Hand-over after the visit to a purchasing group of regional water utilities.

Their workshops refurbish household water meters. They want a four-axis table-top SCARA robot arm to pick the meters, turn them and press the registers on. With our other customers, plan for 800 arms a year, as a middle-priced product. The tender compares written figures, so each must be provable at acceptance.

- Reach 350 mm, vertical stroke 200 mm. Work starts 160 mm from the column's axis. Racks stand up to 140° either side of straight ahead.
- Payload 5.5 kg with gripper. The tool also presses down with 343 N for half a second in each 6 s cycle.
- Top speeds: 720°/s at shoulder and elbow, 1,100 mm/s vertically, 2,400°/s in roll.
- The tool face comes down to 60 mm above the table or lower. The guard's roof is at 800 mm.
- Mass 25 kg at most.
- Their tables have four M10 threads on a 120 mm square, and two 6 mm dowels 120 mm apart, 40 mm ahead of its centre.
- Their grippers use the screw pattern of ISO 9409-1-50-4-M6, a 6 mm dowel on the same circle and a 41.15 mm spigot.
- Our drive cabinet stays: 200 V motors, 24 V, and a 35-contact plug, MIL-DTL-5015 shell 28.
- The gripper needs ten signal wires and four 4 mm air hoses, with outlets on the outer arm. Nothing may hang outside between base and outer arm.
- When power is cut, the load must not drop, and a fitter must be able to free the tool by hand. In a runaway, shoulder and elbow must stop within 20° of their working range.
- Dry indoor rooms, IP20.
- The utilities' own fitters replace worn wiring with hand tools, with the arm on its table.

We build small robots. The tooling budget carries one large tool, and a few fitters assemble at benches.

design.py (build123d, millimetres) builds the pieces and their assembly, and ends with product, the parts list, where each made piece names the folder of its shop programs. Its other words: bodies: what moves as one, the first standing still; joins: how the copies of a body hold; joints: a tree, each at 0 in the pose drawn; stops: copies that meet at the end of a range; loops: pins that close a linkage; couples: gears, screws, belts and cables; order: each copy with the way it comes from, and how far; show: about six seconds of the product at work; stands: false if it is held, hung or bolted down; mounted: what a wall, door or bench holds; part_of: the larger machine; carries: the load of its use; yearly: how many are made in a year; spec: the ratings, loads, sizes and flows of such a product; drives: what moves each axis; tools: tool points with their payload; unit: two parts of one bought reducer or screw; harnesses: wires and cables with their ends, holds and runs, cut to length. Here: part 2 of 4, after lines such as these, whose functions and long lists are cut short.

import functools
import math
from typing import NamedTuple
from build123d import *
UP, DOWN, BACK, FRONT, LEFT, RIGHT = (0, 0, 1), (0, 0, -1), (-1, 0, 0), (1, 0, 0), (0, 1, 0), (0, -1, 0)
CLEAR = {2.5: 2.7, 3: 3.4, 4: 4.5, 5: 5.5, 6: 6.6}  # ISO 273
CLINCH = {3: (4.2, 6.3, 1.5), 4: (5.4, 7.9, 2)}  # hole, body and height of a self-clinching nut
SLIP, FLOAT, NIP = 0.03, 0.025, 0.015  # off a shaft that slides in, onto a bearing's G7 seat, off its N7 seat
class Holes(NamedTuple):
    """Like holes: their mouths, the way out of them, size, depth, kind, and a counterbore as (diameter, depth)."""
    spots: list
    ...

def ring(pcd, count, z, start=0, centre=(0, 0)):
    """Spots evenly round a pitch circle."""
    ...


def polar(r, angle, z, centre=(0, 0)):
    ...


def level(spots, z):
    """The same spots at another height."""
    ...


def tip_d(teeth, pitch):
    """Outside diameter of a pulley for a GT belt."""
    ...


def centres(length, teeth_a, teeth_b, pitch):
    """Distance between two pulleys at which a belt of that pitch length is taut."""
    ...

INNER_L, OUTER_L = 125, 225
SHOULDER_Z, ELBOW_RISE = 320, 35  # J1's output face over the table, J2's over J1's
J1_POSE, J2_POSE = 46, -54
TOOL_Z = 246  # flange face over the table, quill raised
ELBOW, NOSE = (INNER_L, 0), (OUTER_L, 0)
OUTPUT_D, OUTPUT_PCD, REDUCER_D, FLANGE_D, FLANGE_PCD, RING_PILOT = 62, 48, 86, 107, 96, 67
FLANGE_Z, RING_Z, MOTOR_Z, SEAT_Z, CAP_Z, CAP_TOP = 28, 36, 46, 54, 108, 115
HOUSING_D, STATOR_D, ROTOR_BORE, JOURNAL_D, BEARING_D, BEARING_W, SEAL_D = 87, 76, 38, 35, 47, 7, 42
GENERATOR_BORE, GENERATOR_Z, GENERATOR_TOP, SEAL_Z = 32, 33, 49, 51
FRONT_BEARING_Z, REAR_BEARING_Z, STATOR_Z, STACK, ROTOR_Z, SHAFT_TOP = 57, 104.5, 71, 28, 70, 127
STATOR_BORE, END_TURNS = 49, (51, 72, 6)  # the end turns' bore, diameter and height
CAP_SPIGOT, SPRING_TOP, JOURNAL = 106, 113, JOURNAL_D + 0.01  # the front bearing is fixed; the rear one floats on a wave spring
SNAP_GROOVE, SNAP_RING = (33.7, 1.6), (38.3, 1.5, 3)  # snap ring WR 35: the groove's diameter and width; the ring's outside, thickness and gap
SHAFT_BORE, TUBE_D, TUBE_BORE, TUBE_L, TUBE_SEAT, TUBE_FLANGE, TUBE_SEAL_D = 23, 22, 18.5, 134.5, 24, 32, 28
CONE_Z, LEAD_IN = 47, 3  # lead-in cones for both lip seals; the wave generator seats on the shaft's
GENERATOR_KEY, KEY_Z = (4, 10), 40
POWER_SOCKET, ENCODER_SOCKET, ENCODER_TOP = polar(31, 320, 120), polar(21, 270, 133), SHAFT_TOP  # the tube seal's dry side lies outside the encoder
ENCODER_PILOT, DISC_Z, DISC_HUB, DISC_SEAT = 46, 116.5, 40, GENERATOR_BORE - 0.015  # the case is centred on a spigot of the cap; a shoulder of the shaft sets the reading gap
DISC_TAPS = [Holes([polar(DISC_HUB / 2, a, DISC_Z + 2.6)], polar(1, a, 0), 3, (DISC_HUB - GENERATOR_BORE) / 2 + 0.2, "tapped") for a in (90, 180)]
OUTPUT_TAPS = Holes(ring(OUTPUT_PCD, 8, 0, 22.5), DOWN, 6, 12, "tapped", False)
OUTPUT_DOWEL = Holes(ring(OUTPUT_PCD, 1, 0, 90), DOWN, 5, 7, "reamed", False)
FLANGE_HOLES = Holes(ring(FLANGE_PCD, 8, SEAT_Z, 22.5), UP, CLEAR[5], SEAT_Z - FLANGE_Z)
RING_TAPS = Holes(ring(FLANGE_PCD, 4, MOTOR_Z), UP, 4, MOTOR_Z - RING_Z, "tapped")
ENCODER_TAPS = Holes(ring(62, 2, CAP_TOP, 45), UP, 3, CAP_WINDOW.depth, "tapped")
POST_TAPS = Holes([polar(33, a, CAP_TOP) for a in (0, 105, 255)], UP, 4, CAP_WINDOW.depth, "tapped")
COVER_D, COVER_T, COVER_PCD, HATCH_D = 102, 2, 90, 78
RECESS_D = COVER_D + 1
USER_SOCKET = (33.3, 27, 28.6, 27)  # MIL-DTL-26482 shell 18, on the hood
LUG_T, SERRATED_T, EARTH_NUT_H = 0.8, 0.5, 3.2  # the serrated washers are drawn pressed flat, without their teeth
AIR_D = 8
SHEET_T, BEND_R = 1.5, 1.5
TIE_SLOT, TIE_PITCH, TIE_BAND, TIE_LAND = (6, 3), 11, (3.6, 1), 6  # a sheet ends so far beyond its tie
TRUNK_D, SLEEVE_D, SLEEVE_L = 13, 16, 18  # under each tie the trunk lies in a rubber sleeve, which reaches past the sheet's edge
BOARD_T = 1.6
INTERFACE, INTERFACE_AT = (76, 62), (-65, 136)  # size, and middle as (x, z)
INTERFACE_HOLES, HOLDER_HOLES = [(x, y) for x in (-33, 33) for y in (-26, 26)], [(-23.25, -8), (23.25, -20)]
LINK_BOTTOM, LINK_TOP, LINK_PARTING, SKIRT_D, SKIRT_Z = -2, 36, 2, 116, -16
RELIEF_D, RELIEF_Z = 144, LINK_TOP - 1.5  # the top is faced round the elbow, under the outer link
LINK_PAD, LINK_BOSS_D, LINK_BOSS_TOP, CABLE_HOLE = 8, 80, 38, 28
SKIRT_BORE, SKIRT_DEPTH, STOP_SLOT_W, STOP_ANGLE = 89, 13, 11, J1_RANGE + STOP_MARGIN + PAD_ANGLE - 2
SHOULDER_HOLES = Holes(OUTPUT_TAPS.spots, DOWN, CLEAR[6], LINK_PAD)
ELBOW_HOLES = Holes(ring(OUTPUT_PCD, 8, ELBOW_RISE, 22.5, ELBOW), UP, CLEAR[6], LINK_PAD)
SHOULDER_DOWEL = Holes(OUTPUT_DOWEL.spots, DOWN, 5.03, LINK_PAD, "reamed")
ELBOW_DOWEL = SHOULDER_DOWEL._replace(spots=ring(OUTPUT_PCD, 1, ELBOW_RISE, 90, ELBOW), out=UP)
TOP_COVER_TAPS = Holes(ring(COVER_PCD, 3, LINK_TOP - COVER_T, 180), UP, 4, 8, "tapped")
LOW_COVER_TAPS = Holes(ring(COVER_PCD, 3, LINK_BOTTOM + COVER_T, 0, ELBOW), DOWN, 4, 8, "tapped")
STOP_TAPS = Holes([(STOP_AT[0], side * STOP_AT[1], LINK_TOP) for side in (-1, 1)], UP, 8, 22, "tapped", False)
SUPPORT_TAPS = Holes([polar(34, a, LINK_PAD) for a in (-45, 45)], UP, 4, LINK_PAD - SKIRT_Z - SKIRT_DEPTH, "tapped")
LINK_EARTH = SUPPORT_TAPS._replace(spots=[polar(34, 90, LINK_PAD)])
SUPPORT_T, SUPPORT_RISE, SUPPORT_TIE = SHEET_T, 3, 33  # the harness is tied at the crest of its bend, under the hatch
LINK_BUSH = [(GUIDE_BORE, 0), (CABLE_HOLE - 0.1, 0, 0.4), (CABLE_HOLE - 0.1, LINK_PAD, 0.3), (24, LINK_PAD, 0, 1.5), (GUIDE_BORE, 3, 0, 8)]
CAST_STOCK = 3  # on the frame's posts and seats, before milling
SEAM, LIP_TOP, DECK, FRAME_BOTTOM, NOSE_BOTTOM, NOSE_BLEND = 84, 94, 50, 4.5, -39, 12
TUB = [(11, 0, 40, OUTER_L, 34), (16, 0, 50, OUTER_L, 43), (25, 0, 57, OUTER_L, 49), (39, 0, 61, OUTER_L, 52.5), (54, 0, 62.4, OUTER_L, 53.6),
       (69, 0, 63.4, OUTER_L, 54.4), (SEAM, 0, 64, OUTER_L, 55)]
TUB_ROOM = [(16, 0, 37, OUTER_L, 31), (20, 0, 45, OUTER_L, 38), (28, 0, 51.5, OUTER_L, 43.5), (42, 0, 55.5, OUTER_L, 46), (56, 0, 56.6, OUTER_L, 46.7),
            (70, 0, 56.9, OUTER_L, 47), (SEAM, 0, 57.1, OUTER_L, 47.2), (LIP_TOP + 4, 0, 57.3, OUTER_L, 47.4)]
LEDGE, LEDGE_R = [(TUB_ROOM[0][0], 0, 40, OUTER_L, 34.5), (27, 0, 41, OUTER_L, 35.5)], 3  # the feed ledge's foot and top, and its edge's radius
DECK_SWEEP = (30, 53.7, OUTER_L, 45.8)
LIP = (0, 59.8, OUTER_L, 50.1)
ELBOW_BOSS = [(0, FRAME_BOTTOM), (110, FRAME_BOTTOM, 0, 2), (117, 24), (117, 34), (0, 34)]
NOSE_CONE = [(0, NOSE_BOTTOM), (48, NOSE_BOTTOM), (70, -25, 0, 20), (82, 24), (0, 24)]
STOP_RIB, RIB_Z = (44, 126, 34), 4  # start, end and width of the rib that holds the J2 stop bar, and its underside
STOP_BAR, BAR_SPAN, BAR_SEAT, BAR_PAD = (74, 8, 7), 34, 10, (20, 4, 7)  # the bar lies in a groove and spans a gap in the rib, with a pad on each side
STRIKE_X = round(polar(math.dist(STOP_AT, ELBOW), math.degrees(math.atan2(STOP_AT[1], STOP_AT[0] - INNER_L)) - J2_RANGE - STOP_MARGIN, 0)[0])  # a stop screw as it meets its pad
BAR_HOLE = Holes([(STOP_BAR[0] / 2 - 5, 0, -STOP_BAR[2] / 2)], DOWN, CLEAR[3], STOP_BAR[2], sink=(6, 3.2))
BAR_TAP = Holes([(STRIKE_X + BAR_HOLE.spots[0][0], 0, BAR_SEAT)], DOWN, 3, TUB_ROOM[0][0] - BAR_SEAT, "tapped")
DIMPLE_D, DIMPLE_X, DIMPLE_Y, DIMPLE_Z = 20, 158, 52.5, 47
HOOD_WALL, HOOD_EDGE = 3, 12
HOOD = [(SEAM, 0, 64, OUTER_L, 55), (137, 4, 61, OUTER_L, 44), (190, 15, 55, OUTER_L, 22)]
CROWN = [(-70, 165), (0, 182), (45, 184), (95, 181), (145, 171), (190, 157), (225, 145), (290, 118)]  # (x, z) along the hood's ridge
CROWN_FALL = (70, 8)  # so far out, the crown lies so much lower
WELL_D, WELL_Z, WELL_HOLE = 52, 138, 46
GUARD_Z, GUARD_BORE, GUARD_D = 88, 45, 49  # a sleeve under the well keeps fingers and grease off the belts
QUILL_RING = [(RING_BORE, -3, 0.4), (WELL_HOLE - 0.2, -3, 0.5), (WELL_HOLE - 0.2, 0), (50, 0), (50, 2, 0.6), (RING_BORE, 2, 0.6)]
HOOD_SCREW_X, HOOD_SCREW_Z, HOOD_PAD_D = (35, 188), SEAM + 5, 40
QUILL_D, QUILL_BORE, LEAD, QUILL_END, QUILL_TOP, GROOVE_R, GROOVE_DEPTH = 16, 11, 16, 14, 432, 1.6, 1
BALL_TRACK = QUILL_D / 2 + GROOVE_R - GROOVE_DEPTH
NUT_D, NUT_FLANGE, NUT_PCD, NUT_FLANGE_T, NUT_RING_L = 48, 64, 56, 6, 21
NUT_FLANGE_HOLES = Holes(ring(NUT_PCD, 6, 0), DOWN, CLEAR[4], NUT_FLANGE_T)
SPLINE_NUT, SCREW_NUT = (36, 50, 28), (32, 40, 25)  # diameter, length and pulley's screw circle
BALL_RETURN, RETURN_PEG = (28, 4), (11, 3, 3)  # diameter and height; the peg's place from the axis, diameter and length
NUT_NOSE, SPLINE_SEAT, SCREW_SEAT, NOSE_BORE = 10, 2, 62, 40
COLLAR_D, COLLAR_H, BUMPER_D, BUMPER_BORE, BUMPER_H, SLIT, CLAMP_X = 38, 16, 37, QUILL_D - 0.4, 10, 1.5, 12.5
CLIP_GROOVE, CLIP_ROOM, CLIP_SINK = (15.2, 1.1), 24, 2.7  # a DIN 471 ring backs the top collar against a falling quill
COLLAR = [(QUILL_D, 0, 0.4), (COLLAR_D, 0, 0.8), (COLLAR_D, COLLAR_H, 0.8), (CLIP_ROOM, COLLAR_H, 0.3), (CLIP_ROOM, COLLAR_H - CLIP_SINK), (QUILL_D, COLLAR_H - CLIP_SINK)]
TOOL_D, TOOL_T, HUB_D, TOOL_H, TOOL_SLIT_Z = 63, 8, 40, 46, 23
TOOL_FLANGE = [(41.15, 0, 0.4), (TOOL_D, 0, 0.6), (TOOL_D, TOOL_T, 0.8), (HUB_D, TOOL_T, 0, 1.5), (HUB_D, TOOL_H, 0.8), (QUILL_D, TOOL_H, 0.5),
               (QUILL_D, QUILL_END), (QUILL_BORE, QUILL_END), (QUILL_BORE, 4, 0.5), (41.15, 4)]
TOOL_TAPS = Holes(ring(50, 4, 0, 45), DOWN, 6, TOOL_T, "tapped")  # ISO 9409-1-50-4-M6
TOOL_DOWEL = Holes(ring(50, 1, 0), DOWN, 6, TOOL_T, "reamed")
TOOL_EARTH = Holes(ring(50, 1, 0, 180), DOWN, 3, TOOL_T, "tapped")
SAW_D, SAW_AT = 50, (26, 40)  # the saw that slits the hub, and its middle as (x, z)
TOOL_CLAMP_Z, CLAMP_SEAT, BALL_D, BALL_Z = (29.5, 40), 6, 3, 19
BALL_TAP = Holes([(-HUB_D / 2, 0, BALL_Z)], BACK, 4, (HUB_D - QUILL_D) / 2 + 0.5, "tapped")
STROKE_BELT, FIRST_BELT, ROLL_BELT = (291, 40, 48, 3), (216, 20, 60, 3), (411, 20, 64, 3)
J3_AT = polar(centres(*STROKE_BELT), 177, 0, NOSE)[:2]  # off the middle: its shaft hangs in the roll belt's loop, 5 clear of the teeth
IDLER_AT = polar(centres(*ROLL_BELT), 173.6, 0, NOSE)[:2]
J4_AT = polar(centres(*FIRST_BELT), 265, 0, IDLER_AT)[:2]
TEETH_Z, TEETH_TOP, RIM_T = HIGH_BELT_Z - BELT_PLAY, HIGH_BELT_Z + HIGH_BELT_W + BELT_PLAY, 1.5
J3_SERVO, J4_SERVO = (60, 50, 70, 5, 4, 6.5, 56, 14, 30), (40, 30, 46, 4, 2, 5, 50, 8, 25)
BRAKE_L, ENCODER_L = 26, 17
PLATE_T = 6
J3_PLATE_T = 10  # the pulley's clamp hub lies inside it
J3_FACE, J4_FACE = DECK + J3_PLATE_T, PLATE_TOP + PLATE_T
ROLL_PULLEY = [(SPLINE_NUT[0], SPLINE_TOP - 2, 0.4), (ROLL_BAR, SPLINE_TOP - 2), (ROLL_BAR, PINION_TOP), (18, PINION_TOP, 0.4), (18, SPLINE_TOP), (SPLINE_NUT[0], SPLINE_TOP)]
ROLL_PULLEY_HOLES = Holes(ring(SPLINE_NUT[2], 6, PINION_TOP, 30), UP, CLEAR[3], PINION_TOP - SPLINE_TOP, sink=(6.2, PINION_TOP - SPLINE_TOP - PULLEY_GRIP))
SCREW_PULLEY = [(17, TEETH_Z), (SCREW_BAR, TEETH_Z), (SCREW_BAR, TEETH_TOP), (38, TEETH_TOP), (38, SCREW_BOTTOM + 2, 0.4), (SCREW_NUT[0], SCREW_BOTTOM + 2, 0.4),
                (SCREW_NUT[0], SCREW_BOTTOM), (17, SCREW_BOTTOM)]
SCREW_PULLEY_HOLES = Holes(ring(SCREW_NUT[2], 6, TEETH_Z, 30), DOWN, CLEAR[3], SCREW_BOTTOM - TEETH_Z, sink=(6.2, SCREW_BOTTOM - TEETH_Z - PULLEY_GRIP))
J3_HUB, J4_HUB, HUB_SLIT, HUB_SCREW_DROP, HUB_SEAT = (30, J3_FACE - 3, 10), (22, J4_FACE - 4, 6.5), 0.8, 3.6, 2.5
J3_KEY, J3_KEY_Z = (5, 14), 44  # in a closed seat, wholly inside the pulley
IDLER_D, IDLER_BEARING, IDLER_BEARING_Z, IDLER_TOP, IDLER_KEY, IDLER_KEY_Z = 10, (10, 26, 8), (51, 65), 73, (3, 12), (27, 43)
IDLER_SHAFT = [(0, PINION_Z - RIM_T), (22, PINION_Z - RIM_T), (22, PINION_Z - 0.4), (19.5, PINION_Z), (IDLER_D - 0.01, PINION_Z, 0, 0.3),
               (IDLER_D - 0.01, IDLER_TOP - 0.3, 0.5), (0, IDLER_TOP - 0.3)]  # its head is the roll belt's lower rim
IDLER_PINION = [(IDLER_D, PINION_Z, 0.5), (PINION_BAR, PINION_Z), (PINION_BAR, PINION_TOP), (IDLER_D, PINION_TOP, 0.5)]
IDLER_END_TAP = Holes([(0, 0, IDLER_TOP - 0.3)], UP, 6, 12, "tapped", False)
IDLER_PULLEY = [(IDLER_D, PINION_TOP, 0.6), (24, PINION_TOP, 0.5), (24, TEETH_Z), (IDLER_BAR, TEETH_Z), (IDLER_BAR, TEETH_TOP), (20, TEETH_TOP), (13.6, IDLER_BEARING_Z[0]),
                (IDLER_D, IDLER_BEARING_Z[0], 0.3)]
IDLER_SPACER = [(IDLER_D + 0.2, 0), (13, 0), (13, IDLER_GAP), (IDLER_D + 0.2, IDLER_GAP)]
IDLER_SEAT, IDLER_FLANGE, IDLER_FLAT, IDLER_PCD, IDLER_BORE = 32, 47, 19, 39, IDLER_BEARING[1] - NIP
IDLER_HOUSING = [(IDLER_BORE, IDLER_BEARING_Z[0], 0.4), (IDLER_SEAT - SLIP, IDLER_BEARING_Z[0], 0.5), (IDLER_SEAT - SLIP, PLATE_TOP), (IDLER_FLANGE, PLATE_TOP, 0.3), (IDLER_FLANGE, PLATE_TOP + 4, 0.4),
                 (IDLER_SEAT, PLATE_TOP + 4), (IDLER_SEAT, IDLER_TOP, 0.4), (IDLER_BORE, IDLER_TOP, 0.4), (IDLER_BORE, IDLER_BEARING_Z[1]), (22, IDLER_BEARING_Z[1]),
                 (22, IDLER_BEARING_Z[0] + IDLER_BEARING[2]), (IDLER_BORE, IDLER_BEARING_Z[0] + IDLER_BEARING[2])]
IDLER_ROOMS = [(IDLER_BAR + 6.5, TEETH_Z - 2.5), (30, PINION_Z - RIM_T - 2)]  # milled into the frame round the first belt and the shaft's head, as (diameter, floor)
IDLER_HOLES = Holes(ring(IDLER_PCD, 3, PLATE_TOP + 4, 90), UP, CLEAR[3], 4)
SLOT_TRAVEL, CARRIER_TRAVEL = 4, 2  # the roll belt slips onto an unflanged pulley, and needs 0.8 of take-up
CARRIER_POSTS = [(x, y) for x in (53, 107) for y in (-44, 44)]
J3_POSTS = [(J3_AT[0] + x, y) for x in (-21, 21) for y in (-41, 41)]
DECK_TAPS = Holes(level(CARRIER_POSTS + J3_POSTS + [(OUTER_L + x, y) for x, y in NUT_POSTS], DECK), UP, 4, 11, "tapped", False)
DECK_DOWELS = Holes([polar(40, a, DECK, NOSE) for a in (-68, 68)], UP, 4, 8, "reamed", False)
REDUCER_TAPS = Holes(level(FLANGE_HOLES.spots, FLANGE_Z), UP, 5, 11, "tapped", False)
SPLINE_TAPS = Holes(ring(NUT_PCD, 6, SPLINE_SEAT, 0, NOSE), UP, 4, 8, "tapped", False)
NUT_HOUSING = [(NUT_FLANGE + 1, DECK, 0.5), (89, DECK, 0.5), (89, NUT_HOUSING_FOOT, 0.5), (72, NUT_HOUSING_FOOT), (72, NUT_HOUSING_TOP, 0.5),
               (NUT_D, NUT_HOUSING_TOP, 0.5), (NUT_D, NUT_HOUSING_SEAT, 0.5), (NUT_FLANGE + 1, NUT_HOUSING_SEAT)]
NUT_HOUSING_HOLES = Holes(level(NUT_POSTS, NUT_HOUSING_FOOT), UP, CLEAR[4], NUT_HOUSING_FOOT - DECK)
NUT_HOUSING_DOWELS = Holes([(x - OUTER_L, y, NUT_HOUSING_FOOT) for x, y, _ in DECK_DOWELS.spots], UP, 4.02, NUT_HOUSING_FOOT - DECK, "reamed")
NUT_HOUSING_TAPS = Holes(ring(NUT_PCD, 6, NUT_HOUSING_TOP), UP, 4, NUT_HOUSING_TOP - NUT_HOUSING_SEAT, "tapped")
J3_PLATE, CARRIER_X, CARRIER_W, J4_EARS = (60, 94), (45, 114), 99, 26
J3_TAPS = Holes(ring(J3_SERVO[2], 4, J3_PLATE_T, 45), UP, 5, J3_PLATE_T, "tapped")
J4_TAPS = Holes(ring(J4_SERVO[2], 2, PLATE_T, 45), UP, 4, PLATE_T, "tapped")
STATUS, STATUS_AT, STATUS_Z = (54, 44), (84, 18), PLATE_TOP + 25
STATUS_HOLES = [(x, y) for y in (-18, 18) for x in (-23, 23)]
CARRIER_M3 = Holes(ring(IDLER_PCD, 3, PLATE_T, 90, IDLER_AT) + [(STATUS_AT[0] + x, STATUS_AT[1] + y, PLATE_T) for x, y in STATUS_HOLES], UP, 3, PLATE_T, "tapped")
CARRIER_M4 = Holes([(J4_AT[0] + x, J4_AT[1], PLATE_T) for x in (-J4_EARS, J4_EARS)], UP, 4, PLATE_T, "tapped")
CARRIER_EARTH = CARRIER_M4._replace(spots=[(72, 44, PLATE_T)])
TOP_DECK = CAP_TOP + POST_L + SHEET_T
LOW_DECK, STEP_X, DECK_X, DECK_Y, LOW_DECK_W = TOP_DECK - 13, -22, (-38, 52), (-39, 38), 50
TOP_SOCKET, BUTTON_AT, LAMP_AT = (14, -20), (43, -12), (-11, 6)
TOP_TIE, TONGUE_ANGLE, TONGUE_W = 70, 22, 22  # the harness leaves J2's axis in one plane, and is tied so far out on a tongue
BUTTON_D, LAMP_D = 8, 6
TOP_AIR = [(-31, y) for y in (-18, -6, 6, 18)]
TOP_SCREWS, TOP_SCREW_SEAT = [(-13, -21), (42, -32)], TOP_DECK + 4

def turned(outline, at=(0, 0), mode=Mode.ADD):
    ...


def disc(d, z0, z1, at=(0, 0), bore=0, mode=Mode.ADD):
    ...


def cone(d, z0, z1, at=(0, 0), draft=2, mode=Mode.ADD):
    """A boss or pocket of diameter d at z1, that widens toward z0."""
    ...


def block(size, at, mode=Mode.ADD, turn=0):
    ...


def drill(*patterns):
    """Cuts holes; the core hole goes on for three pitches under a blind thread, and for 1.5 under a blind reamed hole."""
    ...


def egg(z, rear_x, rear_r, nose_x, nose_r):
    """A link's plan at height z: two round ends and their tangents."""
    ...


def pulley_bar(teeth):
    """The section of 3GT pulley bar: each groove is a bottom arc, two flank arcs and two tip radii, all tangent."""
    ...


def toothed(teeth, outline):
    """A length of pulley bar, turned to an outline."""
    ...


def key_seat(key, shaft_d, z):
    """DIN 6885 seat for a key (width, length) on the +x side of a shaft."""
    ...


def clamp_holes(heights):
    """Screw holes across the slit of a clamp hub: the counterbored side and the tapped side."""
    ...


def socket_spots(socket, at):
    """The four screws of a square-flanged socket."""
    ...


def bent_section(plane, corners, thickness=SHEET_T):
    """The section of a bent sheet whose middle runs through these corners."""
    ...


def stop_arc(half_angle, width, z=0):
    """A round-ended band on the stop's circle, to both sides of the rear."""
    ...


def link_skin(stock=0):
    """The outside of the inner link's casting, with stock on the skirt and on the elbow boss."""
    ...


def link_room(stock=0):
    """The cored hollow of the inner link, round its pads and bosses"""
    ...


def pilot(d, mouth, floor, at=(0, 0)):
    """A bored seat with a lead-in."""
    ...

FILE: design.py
def make_inner_link():
    with BuildPart() as link:
        add(link_skin())
        add(link_room(), mode=Mode.SUBTRACT)
        # shoulder: hatch above, reducer's seat and stop track below; the lug between the track's ends meets the stop block
        disc(HATCH_D, LINK_PAD, LINK_TOP, mode=Mode.SUBTRACT)
        disc(RECESS_D, LINK_TOP - COVER_T, LINK_TOP, mode=Mode.SUBTRACT)
        disc(SKIRT_BORE, SKIRT_Z, SKIRT_Z + SKIRT_DEPTH, mode=Mode.SUBTRACT)
        extrude(stop_arc(STOP_ANGLE, STOP_SLOT_W, SKIRT_Z), SKIRT_DEPTH, dir=UP, mode=Mode.SUBTRACT)
        pilot(OUTPUT_D, SKIRT_Z + SKIRT_DEPTH, 0)
        pilot(CABLE_HOLE, LINK_PAD, 0)
        # elbow: relief and reducer's seat above, hatch below
        disc(RELIEF_D, RELIEF_Z, LINK_BOSS_TOP, ELBOW, LINK_BOSS_D - 1, Mode.SUBTRACT)
        disc(HATCH_D, LINK_BOTTOM, ELBOW_RISE - LINK_PAD, ELBOW, mode=Mode.SUBTRACT)
        disc(RECESS_D, LINK_BOTTOM, LINK_BOTTOM + COVER_T, ELBOW, mode=Mode.SUBTRACT)
        pilot(OUTPUT_D, LINK_BOSS_TOP, ELBOW_RISE, ELBOW)
        pilot(CABLE_HOLE, ELBOW_RISE - LINK_PAD, ELBOW_RISE, ELBOW)
        drill(SHOULDER_HOLES, ELBOW_HOLES, SHOULDER_DOWEL, ELBOW_DOWEL, TOP_COVER_TAPS, LOW_COVER_TAPS, STOP_TAPS, SUPPORT_TAPS, LINK_EARTH)
    return link.part


def make_link_bush():
    with BuildPart() as bush:
        turned(LINK_BUSH)
    return bush.part


def support_blank():
    """A curved bridge just outside the shoulder's screws, with a tongue for the cable tie."""
    with BuildSketch() as blank:
        with BuildLine(mode=Mode.PRIVATE) as yoke:
            CenterArc((0, 0), 34, -45, 90)
        SlotArc(yoke.edge(), 9)
        with Locations((SUPPORT_TIE, 0)):
            RectangleRounded(10, 18, 2)
        with Locations(*level(SUPPORT_TAPS.spots, 0)):
            Circle(CLEAR[4] / 2, mode=Mode.SUBTRACT)
        with Locations((SUPPORT_TIE, -TIE_PITCH / 2), (SUPPORT_TIE, TIE_PITCH / 2)):
            SlotOverall(*TIE_SLOT, mode=Mode.SUBTRACT)
    return blank.sketch


def make_harness_support():
    with BuildPart() as support:
        extrude(support_blank(), SUPPORT_T, dir=UP)
    return support.part


# Outer link

def flank(row, x, side):
    """The point at x on the straight flank of a plan, and the way out there."""
    z, rear_x, rear_r, nose_x, nose_r = row
    sine = (rear_r - nose_r) / (nose_x - rear_x)
    cosine = math.sqrt(1 - sine * sine)
    return (x, side * (rear_r - (x - rear_x) * sine) / cosine, z), (sine, side * cosine, 0)


def side_holes(d, depth, kind="drilled", inset=0):
    """The holes for the hood's four side screws, from so far inside its skin."""
    row = (HOOD_SCREW_Z, *HOOD[0][1:])
    return [Holes([tuple(Vector(spot) - Vector(out) * inset)], out, d, depth, kind) for side in (-1, 1) for spot, out in (flank(row, x, side) for x in HOOD_SCREW_X)]


HOOD_HOLES, LIP_TAPS = side_holes(CLEAR[3], HOOD_WALL + 2), side_holes(3, 9.5, "tapped", HOOD_WALL + 0.5)


@functools.cache
def frame_skin():
    """The outside of the frame up to the seam: tub, elbow boss, stop rib and nose."""
    with BuildPart() as skin:
        loft([egg(*row) for row in TUB])
        turned(NOSE_CONE, NOSE)
        fillet(skin.edges(Select.NEW), NOSE_BLEND)
        turned(ELBOW_BOSS)
        start, reach, width = STOP_RIB
        for z, more in ((RIB_Z, 0), (TUB[0][0] + 1, 0.6)):
            with BuildSketch(Plane.XY.offset(z)):
                with Locations(((start + reach) / 2, 0)):
                    SlotOverall(reach - start + more, width + more)
        loft()
    return skin.part


def feed_ledge():
    """A ledge round the floor: as the casting freezes, it feeds the posts from the reducer's seat and the nose"""
    foot, top = LEDGE
    with BuildPart() as ledge:
        extrude(egg(foot[0], *LIP), top[0] - foot[0], dir=UP)
        loft([egg(*foot), egg(*top)], mode=Mode.SUBTRACT)
        fillet(ledge.faces().sort_by(Axis.Z)[-1].inner_wires()[0].edges(), LEDGE_R)
    return ledge.part


def frame_room():
    """The hollow of the frame, round the reducer's seat, the feed ledge, the posts and the ribs for the hood's screws"""
    with BuildPart() as room:
        loft([egg(*row) for row in TUB_ROOM])
        add(feed_ledge(), mode=Mode.SUBTRACT)
        cone(FLANGE_D + 1, TUB[0][0], FLANGE_Z + CAST_STOCK, mode=Mode.SUBTRACT)
        for x, y, _ in DECK_TAPS.spots + DECK_DOWELS.spots:
            outward = math.degrees(math.atan2(y, max(x - OUTER_L, 0)))
            for z, width in ((TUB[0][0], 13.5), (DECK + CAST_STOCK, 11)):
                with BuildSketch(Plane.XY.offset(z)):
                    with Locations(polar(8, outward, 0, (x, y))):
                        SlotCenterToCenter(16, width, rotation=outward)
            loft(mode=Mode.SUBTRACT)
        for x in HOOD_SCREW_X:
            for side in (-1, 1):
                cone(9, TUB[0][0], LIP_TOP + 5, flank(TUB_ROOM[-1], x, side)[0], 1.5, Mode.SUBTRACT)
    return room.part


def deck_plan(z):
    """What the mill sweeps when it levels the posts."""
    return egg(z, *DECK_SWEEP)


def rib_gap(inset=0):
    """The stop screws pass through this gap across the rib, to the bar."""
    with BuildSketch(Plane.XY.offset(BAR_SEAT)) as gap:
        with Locations((STRIKE_X, 0)):
            Rectangle(BAR_SPAN - 2 * inset, STOP_RIB[2] + 20 - 2 * inset)
    return gap.sketch


def rib_groove(inset=0):
    start, reach, _ = STOP_RIB
    with BuildSketch(Plane.XY.offset(BAR_SEAT)) as groove:
        with Locations(((start + reach) / 2, 0)):
            Rectangle(reach - start + 12 - 2 * inset, STOP_BAR[1] + 0.2 - 2 * inset)
    return groove.sketch


def make_j2_stop_bar():
    with BuildPart() as bar:
        Box(*STOP_BAR)
        drill(BAR_HOLE)
    return bar.part


def make_j2_stop_pad():
    with BuildPart() as pad:
        Box(*BAR_PAD)
    return pad.part


def make_outer_frame():
    with BuildPart() as frame:
        add(frame_skin())
        extrude(egg(SEAM, *LIP), LIP_TOP - SEAM)
        add(frame_room(), mode=Mode.SUBTRACT)
        extrude(deck_plan(DECK), LIP_TOP - DECK, mode=Mode.SUBTRACT)
        # J2 reducer's seat
        disc(FLANGE_D + 2, FLANGE_Z, DECK, mode=Mode.SUBTRACT)
        pilot(REDUCER_D, FLANGE_Z, 0)
        # spline nut's seat
        disc(NUT_FLANGE + 2, SPLINE_SEAT, DECK, NOSE, mode=Mode.SUBTRACT)
        disc(NUT_D, SPLINE_SEAT - 16, SPLINE_SEAT, NOSE, mode=Mode.SUBTRACT)
        disc(NOSE_BORE, NOSE_BOTTOM, 0, NOSE, mode=Mode.SUBTRACT)
        for side in (-1, 1):
            drill(Holes([(DIMPLE_X, side * (DIMPLE_Y + 8), DIMPLE_Z)], (0, side, 0), DIMPLE_D, 8))
        # J2 stop bar's seat
        for plan in (rib_gap(), rib_groove()):
            extrude(plan, -BAR_SEAT, mode=Mode.SUBTRACT)
        # room for the J4 intermediate pulley with its belt, and for its shaft's head
        for d, floor in IDLER_ROOMS:
            disc(d, floor, DECK, IDLER_AT, mode=Mode.SUBTRACT)
        drill(REDUCER_TAPS, DECK_TAPS, DECK_DOWELS, SPLINE_TAPS, BAR_TAP, *LIP_TAPS)
    return frame.part


def hood_body(inset):
    """The hood as a solid, so far inside its skin: leaning flanks under a crown that is curved both ways."""
    out, fall = CROWN_FALL
    with BuildPart() as body:
        loft([egg(z, rear_x, rear_r - inset, nose_x, nose_r - inset) for z, rear_x, rear_r, nose_x, nose_r in HOOD])
        for y, drop in ((-out, fall), (0, 0), (out, fall)):
            with BuildSketch(Plane.XZ.offset(y)):
                with BuildLine():
                    ridge = Spline([(x, z - drop - inset) for x, z in CROWN])
                    Polyline(ridge @ 1, (CROWN[-1][0], SEAM - 10), (CROWN[0][0], SEAM - 10), ridge @ 0)
                make_face()
        loft(mode=Mode.INTERSECT)
        fillet(body.faces().sort_by(Axis.Z)[-1].edges(), HOOD_EDGE - inset)
    return body.part


@functools.cache
def hood_skin():
    """The hood's outside, with the quill's well and every opening in the crown."""
    top = HOOD[-1][0]
    with BuildPart() as skin:
        add(hood_body(0))
        cone(WELL_D, top, WELL_Z, NOSE, 32, Mode.SUBTRACT)
        turned([(0, GUARD_Z), (GUARD_BORE, GUARD_Z), (WELL_HOLE, WELL_Z - HOOD_WALL), (WELL_HOLE, WELL_Z), (0, WELL_Z)], NOSE, Mode.SUBTRACT)
        for d, spots in ((AIR_D + 1.4, TOP_AIR), (BUTTON_D + 3.4, [BUTTON_AT]), (LAMP_D + 3.4, [LAMP_AT])):
            for spot in spots:
                cone(d, top, LOW_DECK + 5, spot, 1.5, Mode.SUBTRACT)
        for spot in TOP_SCREWS:
            cone(6.5, top, TOP_SCREW_SEAT, spot, 1.5, Mode.SUBTRACT)
            disc(CLEAR[3], TOP_DECK - 1, TOP_SCREW_SEAT, spot, mode=Mode.SUBTRACT)
        for z, more in ((TOP_DECK, 1.6), (top, 2.6)):
            with BuildSketch(Plane.XY.offset(z)):
                with Locations(TOP_SOCKET):
                    RectangleRounded(USER_SOCKET[0] + more, USER_SOCKET[0] + more, 3)
        loft(mode=Mode.SUBTRACT)
    return skin.part


@functools.cache
def hood_room():
    """The hood's inside, round the well, its sleeve, the two screw bosses and the pads that the side screws clamp"""
    with BuildPart() as room:
        add(hood_body(HOOD_WALL))
        cone(WELL_D + 3, HOOD[-1][0], WELL_Z - HOOD_WALL, NOSE, 32, Mode.SUBTRACT)
        cone(GUARD_D, WELL_Z, GUARD_Z, NOSE, 1, Mode.SUBTRACT)
        for spot in TOP_SCREWS:
            cone(10, HOOD[-1][0], TOP_DECK, spot, 1.5, Mode.SUBTRACT)
        for x in HOOD_SCREW_X:
            for side in (-1, 1):
                spot, out = flank((0, *LIP), x, side)
                cone(HOOD_PAD_D, SEAM + 35, SEAM - 1, tuple(Vector(spot) + Vector(out) * (HOOD_PAD_D / 2 + 0.3)), 0.7, Mode.SUBTRACT)
    return room.part


def make_hood():
    with BuildPart() as hood:
        add(hood_skin())
        add(hood_room(), mode=Mode.SUBTRACT)
        drill(*HOOD_HOLES)
    return hood.part


def make_quill_ring():
    with BuildPart() as bezel:
        turned(QUILL_RING)
    return bezel.part


def make_nut_housing():
    with BuildPart() as housing:
        turned(NUT_HOUSING)
        drill(NUT_HOUSING_HOLES, NUT_HOUSING_DOWELS, NUT_HOUSING_TAPS)
    return housing.part


def j3_plate_blank(stock=0):
    with BuildSketch() as blank:
        with Locations((0, -J3_AT[1])):
            RectangleRounded(*J3_PLATE, 4)
        Circle(J3_SERVO[1] / 2 - stock, mode=Mode.SUBTRACT)
    return blank.sketch


def j3_plate_slots():
    with BuildSketch() as slots:
        with Locations(*[(x - J3_AT[0], y - J3_AT[1]) for x, y in J3_POSTS]):
            SlotCenterToCenter(SLOT_TRAVEL, CLEAR[4])
    return slots.sketch


def make_j3_plate():
    with BuildPart() as plate:
        extrude(j3_plate_blank(), J3_PLATE_T)
        extrude(j3_plate_slots(), J3_PLATE_T, mode=Mode.SUBTRACT)
        pilot(J3_SERVO[1], J3_PLATE_T, 0)
        drill(J3_TAPS)
    return plate.part

def carrier_blank(stock=0):
    with BuildSketch() as blank:
        with Locations((sum(CARRIER_X) / 2, 0)):
            RectangleRounded(CARRIER_X[1] - CARRIER_X[0], CARRIER_W, 4)
        Circle(FLANGE_D / 2 + 3, mode=Mode.SUBTRACT)
        with Locations(IDLER_AT):
            Circle(IDLER_SEAT / 2 - stock, mode=Mode.SUBTRACT)
        with Locations(J4_AT):
            SlotCenterToCenter(SLOT_TRAVEL, 24, rotation=90, mode=Mode.SUBTRACT)
        with Locations(*CARRIER_POSTS):
            SlotCenterToCenter(CARRIER_TRAVEL, CLEAR[4], mode=Mode.SUBTRACT)
    return blank.sketch


def make_j4_carrier():
    with BuildPart() as carrier:
        extrude(carrier_blank(), PLATE_T)
        pilot(IDLER_SEAT, PLATE_T, 0, IDLER_AT)
        drill(CARRIER_M3, CARRIER_M4, CARRIER_EARTH)
    return carrier.part


def j4_plate_blank(stock=0):
    with BuildSketch() as blank:
        RectangleRounded(J4_SERVO[0] + 1, J4_SERVO[0] + 1, 3)
        RectangleRounded(2 * J4_EARS + 11, 15, 3)
        Circle(J4_SERVO[1] / 2 - stock, mode=Mode.SUBTRACT)
        with Locations((-J4_EARS, 0), (J4_EARS, 0)):
            SlotCenterToCenter(SLOT_TRAVEL, CLEAR[4], rotation=90, mode=Mode.SUBTRACT)
    return blank.sketch


def make_j4_plate():
    with BuildPart() as plate:
        extrude(j4_plate_blank(), PLATE_T)
        pilot(J4_SERVO[1], PLATE_T, 0)
        drill(J4_TAPS)
    return plate.part


def make_roll_pulley():
    with BuildPart() as pulley:
        toothed(ROLL_BELT[2], ROLL_PULLEY)
        drill(ROLL_PULLEY_HOLES)
    return pulley.part


def make_screw_pulley():
    with BuildPart() as pulley:
        toothed(STROKE_BELT[2], SCREW_PULLEY)
        drill(SCREW_PULLEY_HOLES)
    return pulley.part


IDLER_KEYWAY = IDLER_D / 2 + 1.4  # DIN 6885, from the axis


def keyway(width, reach):
    Box(reach, width, IDLER_TOP, align=(Align.MIN, Align.CENTER, Align.MIN), mode=Mode.SUBTRACT)


def make_idler_pulley():
    with BuildPart() as pulley:
        toothed(FIRST_BELT[2], IDLER_PULLEY)
        keyway(IDLER_KEY[0], IDLER_KEYWAY)
    return pulley.part


def make_idler_pinion():
    with BuildPart() as pinion:
        toothed(ROLL_BELT[1], IDLER_PINION)
        keyway(IDLER_KEY[0], IDLER_KEYWAY)
    return pinion.part


def make_idler_shaft():
    with BuildPart() as shaft:
        turned(IDLER_SHAFT)
        for z in IDLER_KEY_Z:
            key_seat(IDLER_KEY, IDLER_D, z)
        drill(IDLER_END_TAP)
    return shaft.part


def make_idler_housing():
    with BuildPart() as housing:
        turned(IDLER_HOUSING)
        split(bisect_by=Plane.XZ.offset(IDLER_FLAT), keep=Keep.BOTTOM)
        drill(IDLER_HOLES)
    return housing.part


def make_idler_spacer():
    with BuildPart() as spacer:
        turned(IDLER_SPACER)
    return spacer.part


DECK_NUTS = Holes(level(socket_spots(USER_SOCKET, TOP_SOCKET) + TOP_SCREWS, TOP_DECK), UP, CLINCH[3][0], SHEET_T)


def deck_outline():
    with BuildSketch() as outline:
        with Locations((STEP_X + 4, DECK_Y[0])):
            RectangleRounded(DECK_X[1] - STEP_X - 4, DECK_Y[1] - DECK_Y[0], 4, align=Align.MIN)
        RectangleRounded(TOP_TIE + TIE_LAND, TONGUE_W, 4, TONGUE_ANGLE, (Align.MIN, Align.CENTER))
    return outline.sketch


def deck_cutouts():
    """What is cut out of the connector plate's upper deck."""
    with BuildSketch() as cutouts:
        for d, spots in ((USER_SOCKET[3], [TOP_SOCKET]), (BUTTON_D + 0.4, [BUTTON_AT]), (LAMP_D + 0.4, [LAMP_AT]), (CLEAR[4], level(POST_TAPS.spots, 0))):
            with Locations(*spots):
                Circle(d / 2)
        with Locations(*[Rot(0, 0, TONGUE_ANGLE) * Pos(TOP_TIE, y) for y in (-TIE_PITCH / 2, TIE_PITCH / 2)]):
            SlotOverall(*TIE_SLOT)
    return cutouts.sketch


def make_connector_plate():
    half = SHEET_T / 2
    with BuildPart() as plate:
        corners = [(DECK_X[0], LOW_DECK - half), (STEP_X, LOW_DECK - half), (STEP_X, TOP_DECK - half), (0, TOP_DECK - half)]
        extrude(bent_section(Plane.XZ, corners), LOW_DECK_W / 2, both=True)
        extrude(Pos(0, 0, TOP_DECK) * deck_outline(), -SHEET_T)
        extrude(Pos(0, 0, TOP_DECK) * deck_cutouts(), -SHEET_T, mode=Mode.SUBTRACT)
        drill(DECK_NUTS, Holes(level(TOP_AIR, LOW_DECK), UP, AIR_D + 0.4, SHEET_T))
    return plate.part


# On the quill

def make_collar():
    with BuildPart() as collar:
        turned(COLLAR)
        block((COLLAR_D / 2, SLIT, COLLAR_H), (COLLAR_D / 4 + 1, 0, COLLAR_H / 2), Mode.SUBTRACT)
        drill(*clamp_holes([COLLAR_H / 2]))
    return collar.part


def bumper_blank():
    with BuildSketch() as blank:
        Circle(BUMPER_D / 2)
        Circle(BUMPER_BORE / 2, mode=Mode.SUBTRACT)
    return blank.sketch


def make_bumper():
    with BuildPart() as bumper:
        extrude(bumper_blank(), BUMPER_H)
    return bumper.part


def make_tool_flange():
    with BuildPart() as flange:
        turned(TOOL_FLANGE)
        with BuildSketch(Plane.XZ):
            with Locations((SAW_AT[0] + SAW_D / 2, SAW_AT[1])):
                SlotCenterToCenter(SAW_D, SAW_D)
        extrude(amount=SLIT / 2, both=True, mode=Mode.SUBTRACT)
        with Locations((0, 0, TOOL_SLIT_Z)):
            Box(HUB_D, 2 * HUB_D, SLIT, align=(Align.MIN, Align.CENTER, Align.CENTER), mode=Mode.SUBTRACT)
        drill(TOOL_TAPS, TOOL_DOWEL, TOOL_EARTH, BALL_TAP, *clamp_holes(TOOL_CLAMP_Z))
    return flange.part


# Circuit boards

def bare_board(size, holes, pegs=()):
    with BuildPart() as board:
        with BuildSketch():
            Rectangle(*size)
            with Locations(*holes):
                Circle(1.6, mode=Mode.SUBTRACT)
            for peg in pegs:
                with Locations(peg):
                    Circle(1.32, mode=Mode.SUBTRACT)
        extrude(amount=BOARD_T)
    return board.part


def make_interface_board():
    return bare_board(INTERFACE, INTERFACE_HOLES, HOLDER_HOLES)


def make_status_board():
    return bare_board(STATUS, STATUS_HOLES)


# Bought: strain wave reducer, frameless motor and encoder of a drive module

def plain(outline, *patterns):
    """A bought part that is round, with its holes."""
    with BuildPart() as part:
        turned(outline)
        drill(*patterns)
    return part.part


def make_output_ring():
    return plain([(TUBE_FLANGE, 0), (OUTPUT_D - SLIP, 0, 0.6), (OUTPUT_D - SLIP, 10), (OUTPUT_D + 8, 14), (OUTPUT_D - SLIP, 18), (OUTPUT_D - SLIP, 24),
                  (TUBE_SEAT, 24), (TUBE_SEAT, 3.7), (TUBE_SEAT + 4, 3.7), (TUBE_SEAT + 4, 2.5), (TUBE_FLANGE, 2.5)], OUTPUT_TAPS, OUTPUT_DOWEL)


def make_bearing_ring():
    return plain([(OUTPUT_D + 0.05, 4), (REDUCER_D - SLIP, 4, 0.8), (REDUCER_D - SLIP, FLANGE_Z), (FLANGE_D, FLANGE_Z, 0.5), (FLANGE_D, RING_Z), (68, RING_Z), (68, 24),
                  (OUTPUT_D + 0.05, 24), (OUTPUT_D + 0.05, 18.02), (OUTPUT_D + 8.12, 14), (OUTPUT_D + 0.05, 9.98)], FLANGE_HOLES)


def make_circular_spline():
    return plain([(61.7, RING_Z), (FLANGE_D, RING_Z), (FLANGE_D, MOTOR_Z, 0.5), (RING_PILOT - SLIP, MOTOR_Z), (RING_PILOT - SLIP, MOTOR_Z + 3, 0.3), (61.7, MOTOR_Z + 3)],
                 FLANGE_HOLES, RING_TAPS)


def make_flexspline():
    return plain([(TUBE_SEAT, 24), (40, 24), (40, 25), (61, 25, 0, 1), (61, RING_Z), (61.6, RING_Z), (61.6, MOTOR_Z), (60, MOTOR_Z), (60, 25.6), (40, 25.6), (40, 27), (TUBE_SEAT, 27)])


def make_wave_generator():
    with BuildPart() as generator:
        turned([(GENERATOR_BORE, GENERATOR_Z), (45, GENERATOR_Z), (45, RING_Z + 1), (59.9, RING_Z + 1, 0.4), (59.9, MOTOR_Z - 1, 0.4), (45, MOTOR_Z - 1),
                (45, GENERATOR_TOP), (GENERATOR_BORE + GENERATOR_TOP - CONE_Z, GENERATOR_TOP), (GENERATOR_BORE, CONE_Z)])
        block((3.6, GENERATOR_KEY[0] + 0.02, 20), (GENERATOR_BORE / 2, 0, KEY_Z), Mode.SUBTRACT)
    return generator.part


def plug_socket(plug, mouth, out, row, length):
    """A shrouded socket for a plug (width, thickness, depth), standing so far out of its unit."""
    with Locations(Plane(mouth, x_dir=row, z_dir=out).location):
        Box(plug[0] + 1.3, plug[1] + 1.3, length, align=(Align.CENTER, Align.CENTER, Align.MAX))
        Box(plug[0] + 0.2, plug[1] + 0.2, plug[2] + 0.1, align=(Align.CENTER, Align.CENTER, Align.MAX), mode=Mode.SUBTRACT)


POWER_PLUG, ENCODER_PLUG, BRAKE_PLUG = (6.9, 6.9, 6), (11.8, 4.5, 4.5), (7.3, 5.7, 5)  # Micro-Fit 2x2, JST PH 5, JST XH 2


def make_stator():
    top, (bore, d, high) = STATOR_Z + STACK, END_TURNS
    with BuildPart() as stator:
        turned([(STATOR_BORE, STATOR_Z), (bore, STATOR_Z), (bore, STATOR_Z - high, 0, 2), (d, STATOR_Z - high, 0, 2), (d, STATOR_Z), (STATOR_D - 0.05, STATOR_Z, 0.5),
                (STATOR_D - 0.05, top), (d, top), (d, top + high, 0, 2), (bore, top + high, 0, 2), (bore, top), (STATOR_BORE, top)])
        plug_socket(POWER_PLUG, POWER_SOCKET, UP, FRONT, POWER_SOCKET[2] - top - 4)
    return stator.part


def make_potting(d, z0, z1):
    """The taped end turns are potted in the housing, under vacuum and round a mandrel: solid insulation toward housing and cap, tested at 1.5 kV."""
    with BuildPart() as resin:
        disc(d, z0, z1, bore=STATOR_BORE)
        add(make_stator(), mode=Mode.SUBTRACT)
    return resin.part


def make_rotor():
    return plain([(ROTOR_BORE, ROTOR_Z, 0.5), (48, ROTOR_Z), (48, ROTOR_Z + STACK + 2), (ROTOR_BORE, ROTOR_Z + STACK + 2)])


def make_encoder():
    with BuildPart() as case:
        with BuildSketch(Plane.XY.offset(CAP_TOP)):
            SlotCenterToCenter(62, 8, rotation=45)
        extrude(amount=2)
        disc(49, CAP_TOP, ENCODER_TOP)
        disc(ENCODER_PILOT, CAP_TOP, ENCODER_TOP - 2, mode=Mode.SUBTRACT)
        disc(GENERATOR_BORE + 1, CAP_TOP, ENCODER_TOP, mode=Mode.SUBTRACT)
        drill(Holes(ENCODER_TAPS.spots, DOWN, CLEAR[3], 2))
        plug_socket(ENCODER_PLUG, ENCODER_SOCKET, UP, FRONT, ENCODER_SOCKET[2] - ENCODER_TOP)
    return case.part


def make_encoder_disc():
    return plain([(GENERATOR_BORE, DISC_Z, 0.3), (DISC_HUB, DISC_Z), (DISC_HUB, DISC_Z + 5.5), (45, DISC_Z + 5.5), (45, DISC_Z + 7), (GENERATOR_BORE, DISC_Z + 7)], *DISC_TAPS)


def make_lip_seal(bore, outside):
    """A shaft seal 4 wide, its lip toward z = 0."""
    return plain([(outside - 1.6, 0), (outside, 0), (outside, 4, 0.4), (bore + 1, 4), (bore, 1.2), (bore, 0.6), (bore + 1.6, 0.6), (bore + 2.4, 3), (outside - 1.6, 3)])


def ball_track(bore, outside, width, play=0):
    d = bore + 0.32 * (outside - bore) + play
    return [(d, 0), (d, width / 2 - 1), (d + 2, width / 2), (d, width / 2 + 1), (d, width)]


def make_inner_race(bore, outside, width):
    return plain([(bore, 0, 0.3), *ball_track(bore, outside, width), (bore, width, 0.3)])


def make_outer_race(bore, outside, width):
    return plain([(outside, width, 0.3), *ball_track(bore, outside, width, 0.1)[::-1], (outside, 0, 0.3)])


def make_snap_ring():
    outside, thickness, gap = SNAP_RING
    with BuildPart() as clip:
        with BuildSketch():
            Circle(outside / 2)
            Circle(SNAP_GROOVE[0] / 2, mode=Mode.SUBTRACT)
            Rectangle(outside, gap, align=(Align.MIN, Align.CENTER), mode=Mode.SUBTRACT)
        extrude(amount=thickness)
    return clip.part


def make_wave_spring():
    rise, thickness = SPRING_TOP - REAR_BEARING_Z - BEARING_W + 0.2, 0.4
    with BuildPart() as spring:
        with BuildSketch(Plane.XZ):
            wave = [(x, (rise - thickness) * (k // 2 % 2)) for k, x in enumerate((-24, -20, -13, -9, -2, 2, 9, 13, 20, 24))]
            Polygon(*wave, *[(x, z + thickness) for x, z in wave[::-1]], align=None)
        extrude(amount=BEARING_D / 2, both=True)
        disc(BEARING_D - 0.5, -1, rise + 1, bore=40, mode=Mode.INTERSECT)
    return spring.part


def make_key(width, length):
    """DIN 6885 A, square; it lies on x = 0, along z."""
    with BuildPart() as key:
        with BuildSketch(Plane.YZ):
            SlotOverall(length - 0.1, width, rotation=90)
        extrude(amount=width)
    return key.part


# Bought: ball screw spline

def make_quill():
    """Ordered cut to length and with its circlip groove."""
    with BuildPart() as turn:
        with BuildLine():
            Helix(LEAD, LEAD, BALL_TRACK)
        with BuildSketch(Plane.XZ):
            with Locations((BALL_TRACK, 0)):
                Circle(GROOVE_R + 0.2)
        sweep(is_frenet=True)
    with BuildPart() as quill:
        with BuildSketch(Plane.XY.offset(QUILL_END)):
            Circle((QUILL_D - 0.02) / 2)
            Circle(QUILL_BORE / 2, mode=Mode.SUBTRACT)
            with PolarLocations(BALL_TRACK, 3, 60):
                Circle(GROOVE_R, mode=Mode.SUBTRACT)
        extrude(amount=QUILL_TOP - QUILL_END)
        for z in range(QUILL_TOP - 26, 110, -LEAD):
            add(Pos(0, 0, z) * Rot(0, 0, 120) * turn.part, mode=Mode.SUBTRACT)
        disc(CLIP_ROOM, QUILL_TOP - CLIP_SINK, QUILL_TOP - CLIP_SINK + CLIP_GROOVE[1], bore=CLIP_GROOVE[0], mode=Mode.SUBTRACT)
    return quill.part


def make_circlip():
    """DIN 471 16 x 1"""
    with BuildPart() as clip:
        with BuildSketch():
            Circle(9.7)
            with Locations((9.3, -2.3), (9.3, 2.3)):
                Circle(1.7)
                Circle(0.85, mode=Mode.SUBTRACT)
            Circle(CLIP_GROOVE[0] / 2, mode=Mode.SUBTRACT)
            Rectangle(12, 1.6, align=(Align.MIN, Align.CENTER), mode=Mode.SUBTRACT)
        extrude(amount=1)
    return clip.part


def nut_taps(nut):
    return Holes(ring(nut[2], 6, -NUT_NOSE, 30), DOWN, 3, 7, "tapped", False)


def make_nut(nut):
    """The turning part of a rotary nut; z = 0 is the outer face of its flange, and the pulley goes on below."""
    d, top = nut[0] - SLIP, nut[1] - NUT_NOSE
    return plain([(QUILL_D + 0.04, -NUT_NOSE), (d, -NUT_NOSE, 0.5), (d, 4), (41, 4), (41, NUT_RING_L - 4), (d, NUT_RING_L - 4), (d, top, 0.5), (QUILL_D + 0.04, top)], nut_taps(nut))


def make_spline_nut():
    with BuildPart() as nut:
        add(make_nut(SPLINE_NUT))
        with BuildSketch():
            with PolarLocations(BALL_TRACK, 3):
                Circle(GROOVE_R - 0.02)
        extrude(amount=SPLINE_NUT[1] - 2 * NUT_NOSE)
    return nut.part


RETURN_Z = SCREW_NUT[1] - NUT_NOSE - BALL_RETURN[1] - 2


def make_screw_nut():
    with BuildPart() as nut:
        add(make_nut(SCREW_NUT))
        disc(BALL_RETURN[0] + 0.1, RETURN_Z - 0.05, RETURN_Z + BALL_RETURN[1] + 0.05, mode=Mode.SUBTRACT)
        drill(Holes([(RETURN_PEG[0], 0, RETURN_Z)], UP, RETURN_PEG[1], RETURN_PEG[2] + 0.5))
    return nut.part


def make_ball_return():
    """The insert that is pegged into the screw nut and leads its balls along the quill's thread; the balls are left off"""
    with BuildPart() as insert:
        disc(BALL_RETURN[0], RETURN_Z, RETURN_Z + BALL_RETURN[1], bore=QUILL_D + 0.04)
        disc(RETURN_PEG[1] - 0.04, RETURN_Z - RETURN_PEG[2], RETURN_Z, (RETURN_PEG[0], 0))
    return insert.part


def make_nut_ring(nut):
    """The flanged outer ring of a rotary nut's support bearing."""
    bore = nut[0] + 1
    return plain([(bore, 0), (NUT_FLANGE - SLIP, 0, 0.5), (NUT_FLANGE - SLIP, NUT_FLANGE_T, 0.5), (NUT_D - SLIP, NUT_FLANGE_T), (NUT_D - SLIP, NUT_RING_L, 0.6), (bore, NUT_RING_L),
                  (bore, NUT_RING_L - 3.96), (41.08, NUT_RING_L - 3.96), (41.08, 3.96), (bore, 3.96)], NUT_FLANGE_HOLES)


# Bought: servo motors and belts; a motor's flange face is z = 0 and its shaft points down

J3_SOCKETS = {"power": (-38, 18, 48), "brake": (-36, 4, 70), "encoder": (-31, -8, 91)}
J4_SOCKETS = {"power": (-8, 28, 44), "brake": (6, 24, 63), "encoder": (0, 25, 83)}


def make_servo(servo, mouth, out, row):
    square, pilot_d, pcd, screw, screws, flange, length, shaft, _ = servo
    with BuildPart() as case:
        with BuildSketch():
            RectangleRounded(square, square, 3)
        extrude(amount=length)
        with BuildSketch(Plane.XY.offset(flange)):
            with PolarLocations(pcd / 2 + 4, 4, 45):
                SlotCenterToCenter(8, 2 * screw + 1)
        extrude(amount=length, mode=Mode.SUBTRACT)
        turned([(0, -2.5), (pilot_d - SLIP, -2.5, 0.4), (pilot_d - SLIP, 0), (0, 0)])
        disc(shaft + 0.06, -2.5, length, mode=Mode.SUBTRACT)
        disc(square / 2 + 1, 9.95, length - 7.95, mode=Mode.SUBTRACT)
        drill(Holes(ring(pcd, screws, 0, 45), DOWN, CLEAR[screw], flange))
        plug_socket(POWER_PLUG, mouth, out, row, 9)
    return case.part


def make_servo_rotor(servo, key=None):
    """The shaft runs on through the brake, to the encoder."""
    square, *_, length, shaft, reach = servo
    with BuildPart() as rotor:
        turned([(0, -reach), (shaft - 0.01, -reach, 0.5), (shaft - 0.01, 10), (square / 2, 10), (square / 2, length - 8), (shaft - 0.01, length - 8),
                (shaft - 0.01, length + BRAKE_L - 1), (0, length + BRAKE_L - 1)])
        if key:
            key_seat(key, shaft, J3_KEY_Z - J3_FACE)
    return rotor.part


def make_brake(servo, mouth, out, row):
    square, *_, length, shaft, _ = servo
    with BuildPart() as brake:
        disc(square - 2, length, length + BRAKE_L, bore=shaft + 0.06)
        plug_socket(BRAKE_PLUG, mouth, out, row, 9)
    return brake.part


def hub_holes(hub):
    """The clamp screw's way through a motor pulley's hub: the counterbored side and the tapped side."""
    d, top, x = hub
    return (Holes([(-x, -d / 2, top - HUB_SCREW_DROP)], RIGHT, CLEAR[3], d / 2, sink=(5.8, d / 2 - HUB_SEAT)),
            Holes([(-x, HUB_SLIT / 2, top - HUB_SCREW_DROP)], RIGHT, 3, d / 2, "tapped"))


def make_motor_pulley(teeth, bore, hub, key=None):
    (d, top, _), tip = hub, tip_d(teeth, 3)
    with BuildPart() as pulley:
        extrude(Pos(0, 0, TEETH_Z) * pulley_bar(teeth), TEETH_TOP - TEETH_Z, dir=UP)
        for z, out in ((TEETH_Z, -1), (TEETH_TOP, 1)):
            turned([(0, z), (tip + 1, z), (tip + 4, z + 0.5 * out), (tip + 4, z + RIM_T * out), (0, z + RIM_T * out)])
        disc(d, TEETH_TOP + RIM_T, top)
        pilot(bore, top, 0)
        with Locations((0, 0, TEETH_TOP + RIM_T)):
            Box(d, HUB_SLIT, d, align=(Align.MAX, Align.CENTER, Align.MIN), mode=Mode.SUBTRACT)
            Box(d, 2 * d, HUB_SLIT, align=(Align.MAX, Align.CENTER, Align.MIN), mode=Mode.SUBTRACT)
        drill(*hub_holes(hub))
        if key:
            keyway(key[0], bore / 2 + 2.3)
    return pulley.part


def make_servo_encoder(d, z, mouth, out, row):
    with BuildPart() as encoder:
        turned([(0, z), (d, z), (d, z + ENCODER_L, 0, 3), (0, z + ENCODER_L)])
        plug_socket(ENCODER_PLUG, mouth, out, row, 12)
    return encoder.part


def make_belt(belt, width):
    """The belt's back, from the driver at the origin to the driven pulley on +x; its teeth are left off"""
    _, driver, driven, pitch = belt
    with BuildPart() as band:
        for back, mode in ((0.4 * pitch, Mode.ADD), (0, Mode.SUBTRACT)):
            extrude(egg(0, 0, tip_d(driver, pitch) / 2 + back, centres(*belt), tip_d(driven, pitch) / 2 + back), width, mode=mode)
    return band.part


# Bought: sockets, fittings and controls; z = 0 is the outer face of the panel

SOCKET_FLANGE, SOCKET_TAIL, AIR_TAIL, BUTTON_TAIL, LAMP_TAIL = 3, 9, 10, 16, 12


def make_socket(socket, length, pins):
    flange, _, barrel, tail = socket
    with BuildPart() as shell:
        with BuildSketch():
            RectangleRounded(flange, flange, 3.5)
            with Locations(*socket_spots(socket, (0, 0))):
                Circle(1.6, mode=Mode.SUBTRACT)
        extrude(amount=SOCKET_FLANGE)
        turned([(0, -SOCKET_TAIL), (tail, -SOCKET_TAIL), (tail, 1), (barrel - 2, 1), (barrel - 2, length, 0.6), (barrel - 6, length), (barrel - 6, 4), (0, 4)])
        for pcd, count in pins:
            with Locations(*ring(pcd, count, length / 2)):
                Cylinder(0.8, length - 3)
    return shell.part


def make_socket_cap():
    """The push-on dust cap of a user socket; z = 0 is the rim of the barrel."""
    barrel = USER_SOCKET[2]
    return plain([(barrel - 2.6, -6, 0.5), (barrel + 1, -6), (barrel + 1, 2, 0, 2), (0, 2), (0, 0), (barrel - 2.6, 0)])


def hexagon(across_flats, z0, z1):
    with BuildSketch(Plane.XY.offset(z0)) as outline:
        RegularPolygon(across_flats / 2, 6, major_radius=False)
    extrude(outline.sketch, z1 - z0)


def make_air_fitting():
    with BuildPart() as fitting:
        hexagon(10, 0, 3)
        turned([(0, -AIR_TAIL), (AIR_D, -AIR_TAIL, 0.4), (AIR_D, 17), (6, 17), (6, 19), (AIR_D, 19), (AIR_D, 20.5, 0.4), (0, 20.5)])
        disc(4, -AIR_TAIL, 21, mode=Mode.SUBTRACT)
    return fitting.part


def make_thin_nut(d, across_flats):
    with BuildPart() as nut:
        hexagon(across_flats, 0, 2)
        disc(d, 0, 2, mode=Mode.SUBTRACT)
    return nut.part


def make_button():
    return plain([(0, -BUTTON_TAIL), (BUTTON_D, -BUTTON_TAIL), (BUTTON_D, 0), (BUTTON_D + 2, 0), (BUTTON_D + 2, 12, 0.5), (6, 12), (6, 15, 0, 1), (0, 15)])


def make_lamp():
    return plain([(0, -LAMP_TAIL), (LAMP_D, -LAMP_TAIL), (LAMP_D, 0), (LAMP_D + 2, 0), (LAMP_D + 2, 13, 0, 3), (0, 13)])


def make_trunk_sleeve():
    """Drawn with its slit shut."""
    return plain([(TRUNK_D, -SLEEVE_L / 2, 0, 0.8), (SLEEVE_D, -SLEEVE_L / 2), (SLEEVE_D, SLEEVE_L / 2), (TRUNK_D, SLEEVE_L / 2, 0, 0.8)])


def make_cable_tie():
    """Round a sleeve along z, and round the bridge between the two slots of the sheet at +x; its head is left off"""
    (width, thickness), r = TIE_BAND, SLEEVE_D / 2
    x, y = r + SHEET_T, (TIE_PITCH - TIE_SLOT[1]) / 2
    leave = math.degrees(math.atan2(y, x) + math.acos(r / math.hypot(x, y)))
    with BuildPart() as tie:
        with BuildSketch():
            with BuildLine():
                arc = CenterArc((0, 0), r, leave, 360 - 2 * leave)
                Polyline(arc @ 1, (x, -y), (x, y), arc @ 0)
            inside = make_face()
            offset(amount=thickness)
            add(inside, mode=Mode.SUBTRACT)
        extrude(amount=width / 2, both=True)
    return tie.part


# Bought: fasteners

def hex_socket(across_flats, top, depth):
    with BuildSketch(Plane.XY.offset(top)) as outline:
        RegularPolygon(across_flats / 2, 6, major_radius=False)
    extrude(outline.sketch, -depth, mode=Mode.SUBTRACT)


@functools.cache
def cap_screw(d, length):
    """ISO 4762"""
    head, key = {2.5: (4.5, 2), 3: (5.5, 2.5), 4: (7, 3), 5: (8.5, 4), 6: (10, 5), 8: (13, 6), 10: (16, 8)}[d]
    with BuildPart() as screw:
        turned([(0, -length), (d, -length, 0.4), (d, 0), (head, 0), (head, d, d / 10), (0, d)])
        hex_socket(key, d, 0.55 * d)
    return screw.part


@functools.cache
def button_screw(d, length):
    """ISO 7380"""
    head, key = {2.5: (4.7, 1.5), 3: (5.7, 2), 4: (7.6, 2.5), 6: (10.5, 4)}[d]
    with BuildPart() as screw:
        turned([(0, -length), (d, -length, 0.4), (d, 0), (head, 0), (head, 0.1 * d), (0.8 * head, 0.36 * d), (0.5 * head, 0.55 * d), (0, 0.55 * d)])
        hex_socket(key, 0.55 * d, 0.35 * d)
    return screw.part


@functools.cache
def set_screw(d, length):
    """ISO 4026"""
    with BuildPart() as screw:
        turned([(0, -length), (d, -length, 0.4), (d, 0), (0, 0)])
        hex_socket(d / 2, 0, 0.4 * min(length, 5))
    return screw.part


@functools.cache
def washer(bore, outside, thickness):
    return plain([(bore, 0), (outside, 0), (outside, thickness), (bore, thickness)])


@functools.cache
def hex_spacer(d, length):
    """Male below z = 0, female at the top."""
    with BuildPart() as spacer:
        hexagon({3: 5.5, 4: 7}[d], 0, length)
        turned([(0, -6), (d, -6, 0.4), (d, 0), (0, 0)])
        disc(d, length - 7, length, mode=Mode.SUBTRACT)
    return spacer.part


@functools.cache
def clinch_nut(d):
    """The knurl and the undercut that the sheet flows into are left off"""
    hole, body, height = CLINCH[d]
    return plain([(d, -0.9), (hole, -0.9), (hole, 0), (body, 0), (body, height), (d, height)])


def make_earth_nut():
    """ISO 4032 M4"""
    with BuildPart() as nut:
        hexagon(7, 0, EARTH_NUT_H)
        disc(4, 0, EARTH_NUT_H, mode=Mode.SUBTRACT)
    return nut.part


def make_dowel(d, length):
    return plain([(0, 0), (d, 0, 0.4), (d, length, 0.4), (0, length)])


def make_ball():
    with BuildPart() as ball:
        Sphere(BALL_D / 2)
    return ball.part


# Where the links and units stand
INNER = Pos(0, 0, SHOULDER_Z) * Rot(0, 0, J1_POSE)
OUTER = INNER * Pos(*ELBOW, ELBOW_RISE) * Rot(0, 0, J2_POSE)
OVER = Rot(0, 180, 0)
DRIVES = [Pos(0, 0, SHOULDER_Z) * OVER, OUTER]
OUTPUTS = [INNER * OVER, INNER * Pos(*ELBOW, ELBOW_RISE)]
TIP, IDLER, J3, J4 = (OUTER * Pos(*at) for at in (NOSE, IDLER_AT, J3_AT, J4_AT))
QUILL = TIP * Pos(0, 0, TOOL_Z - SHOULDER_Z - ELBOW_RISE)
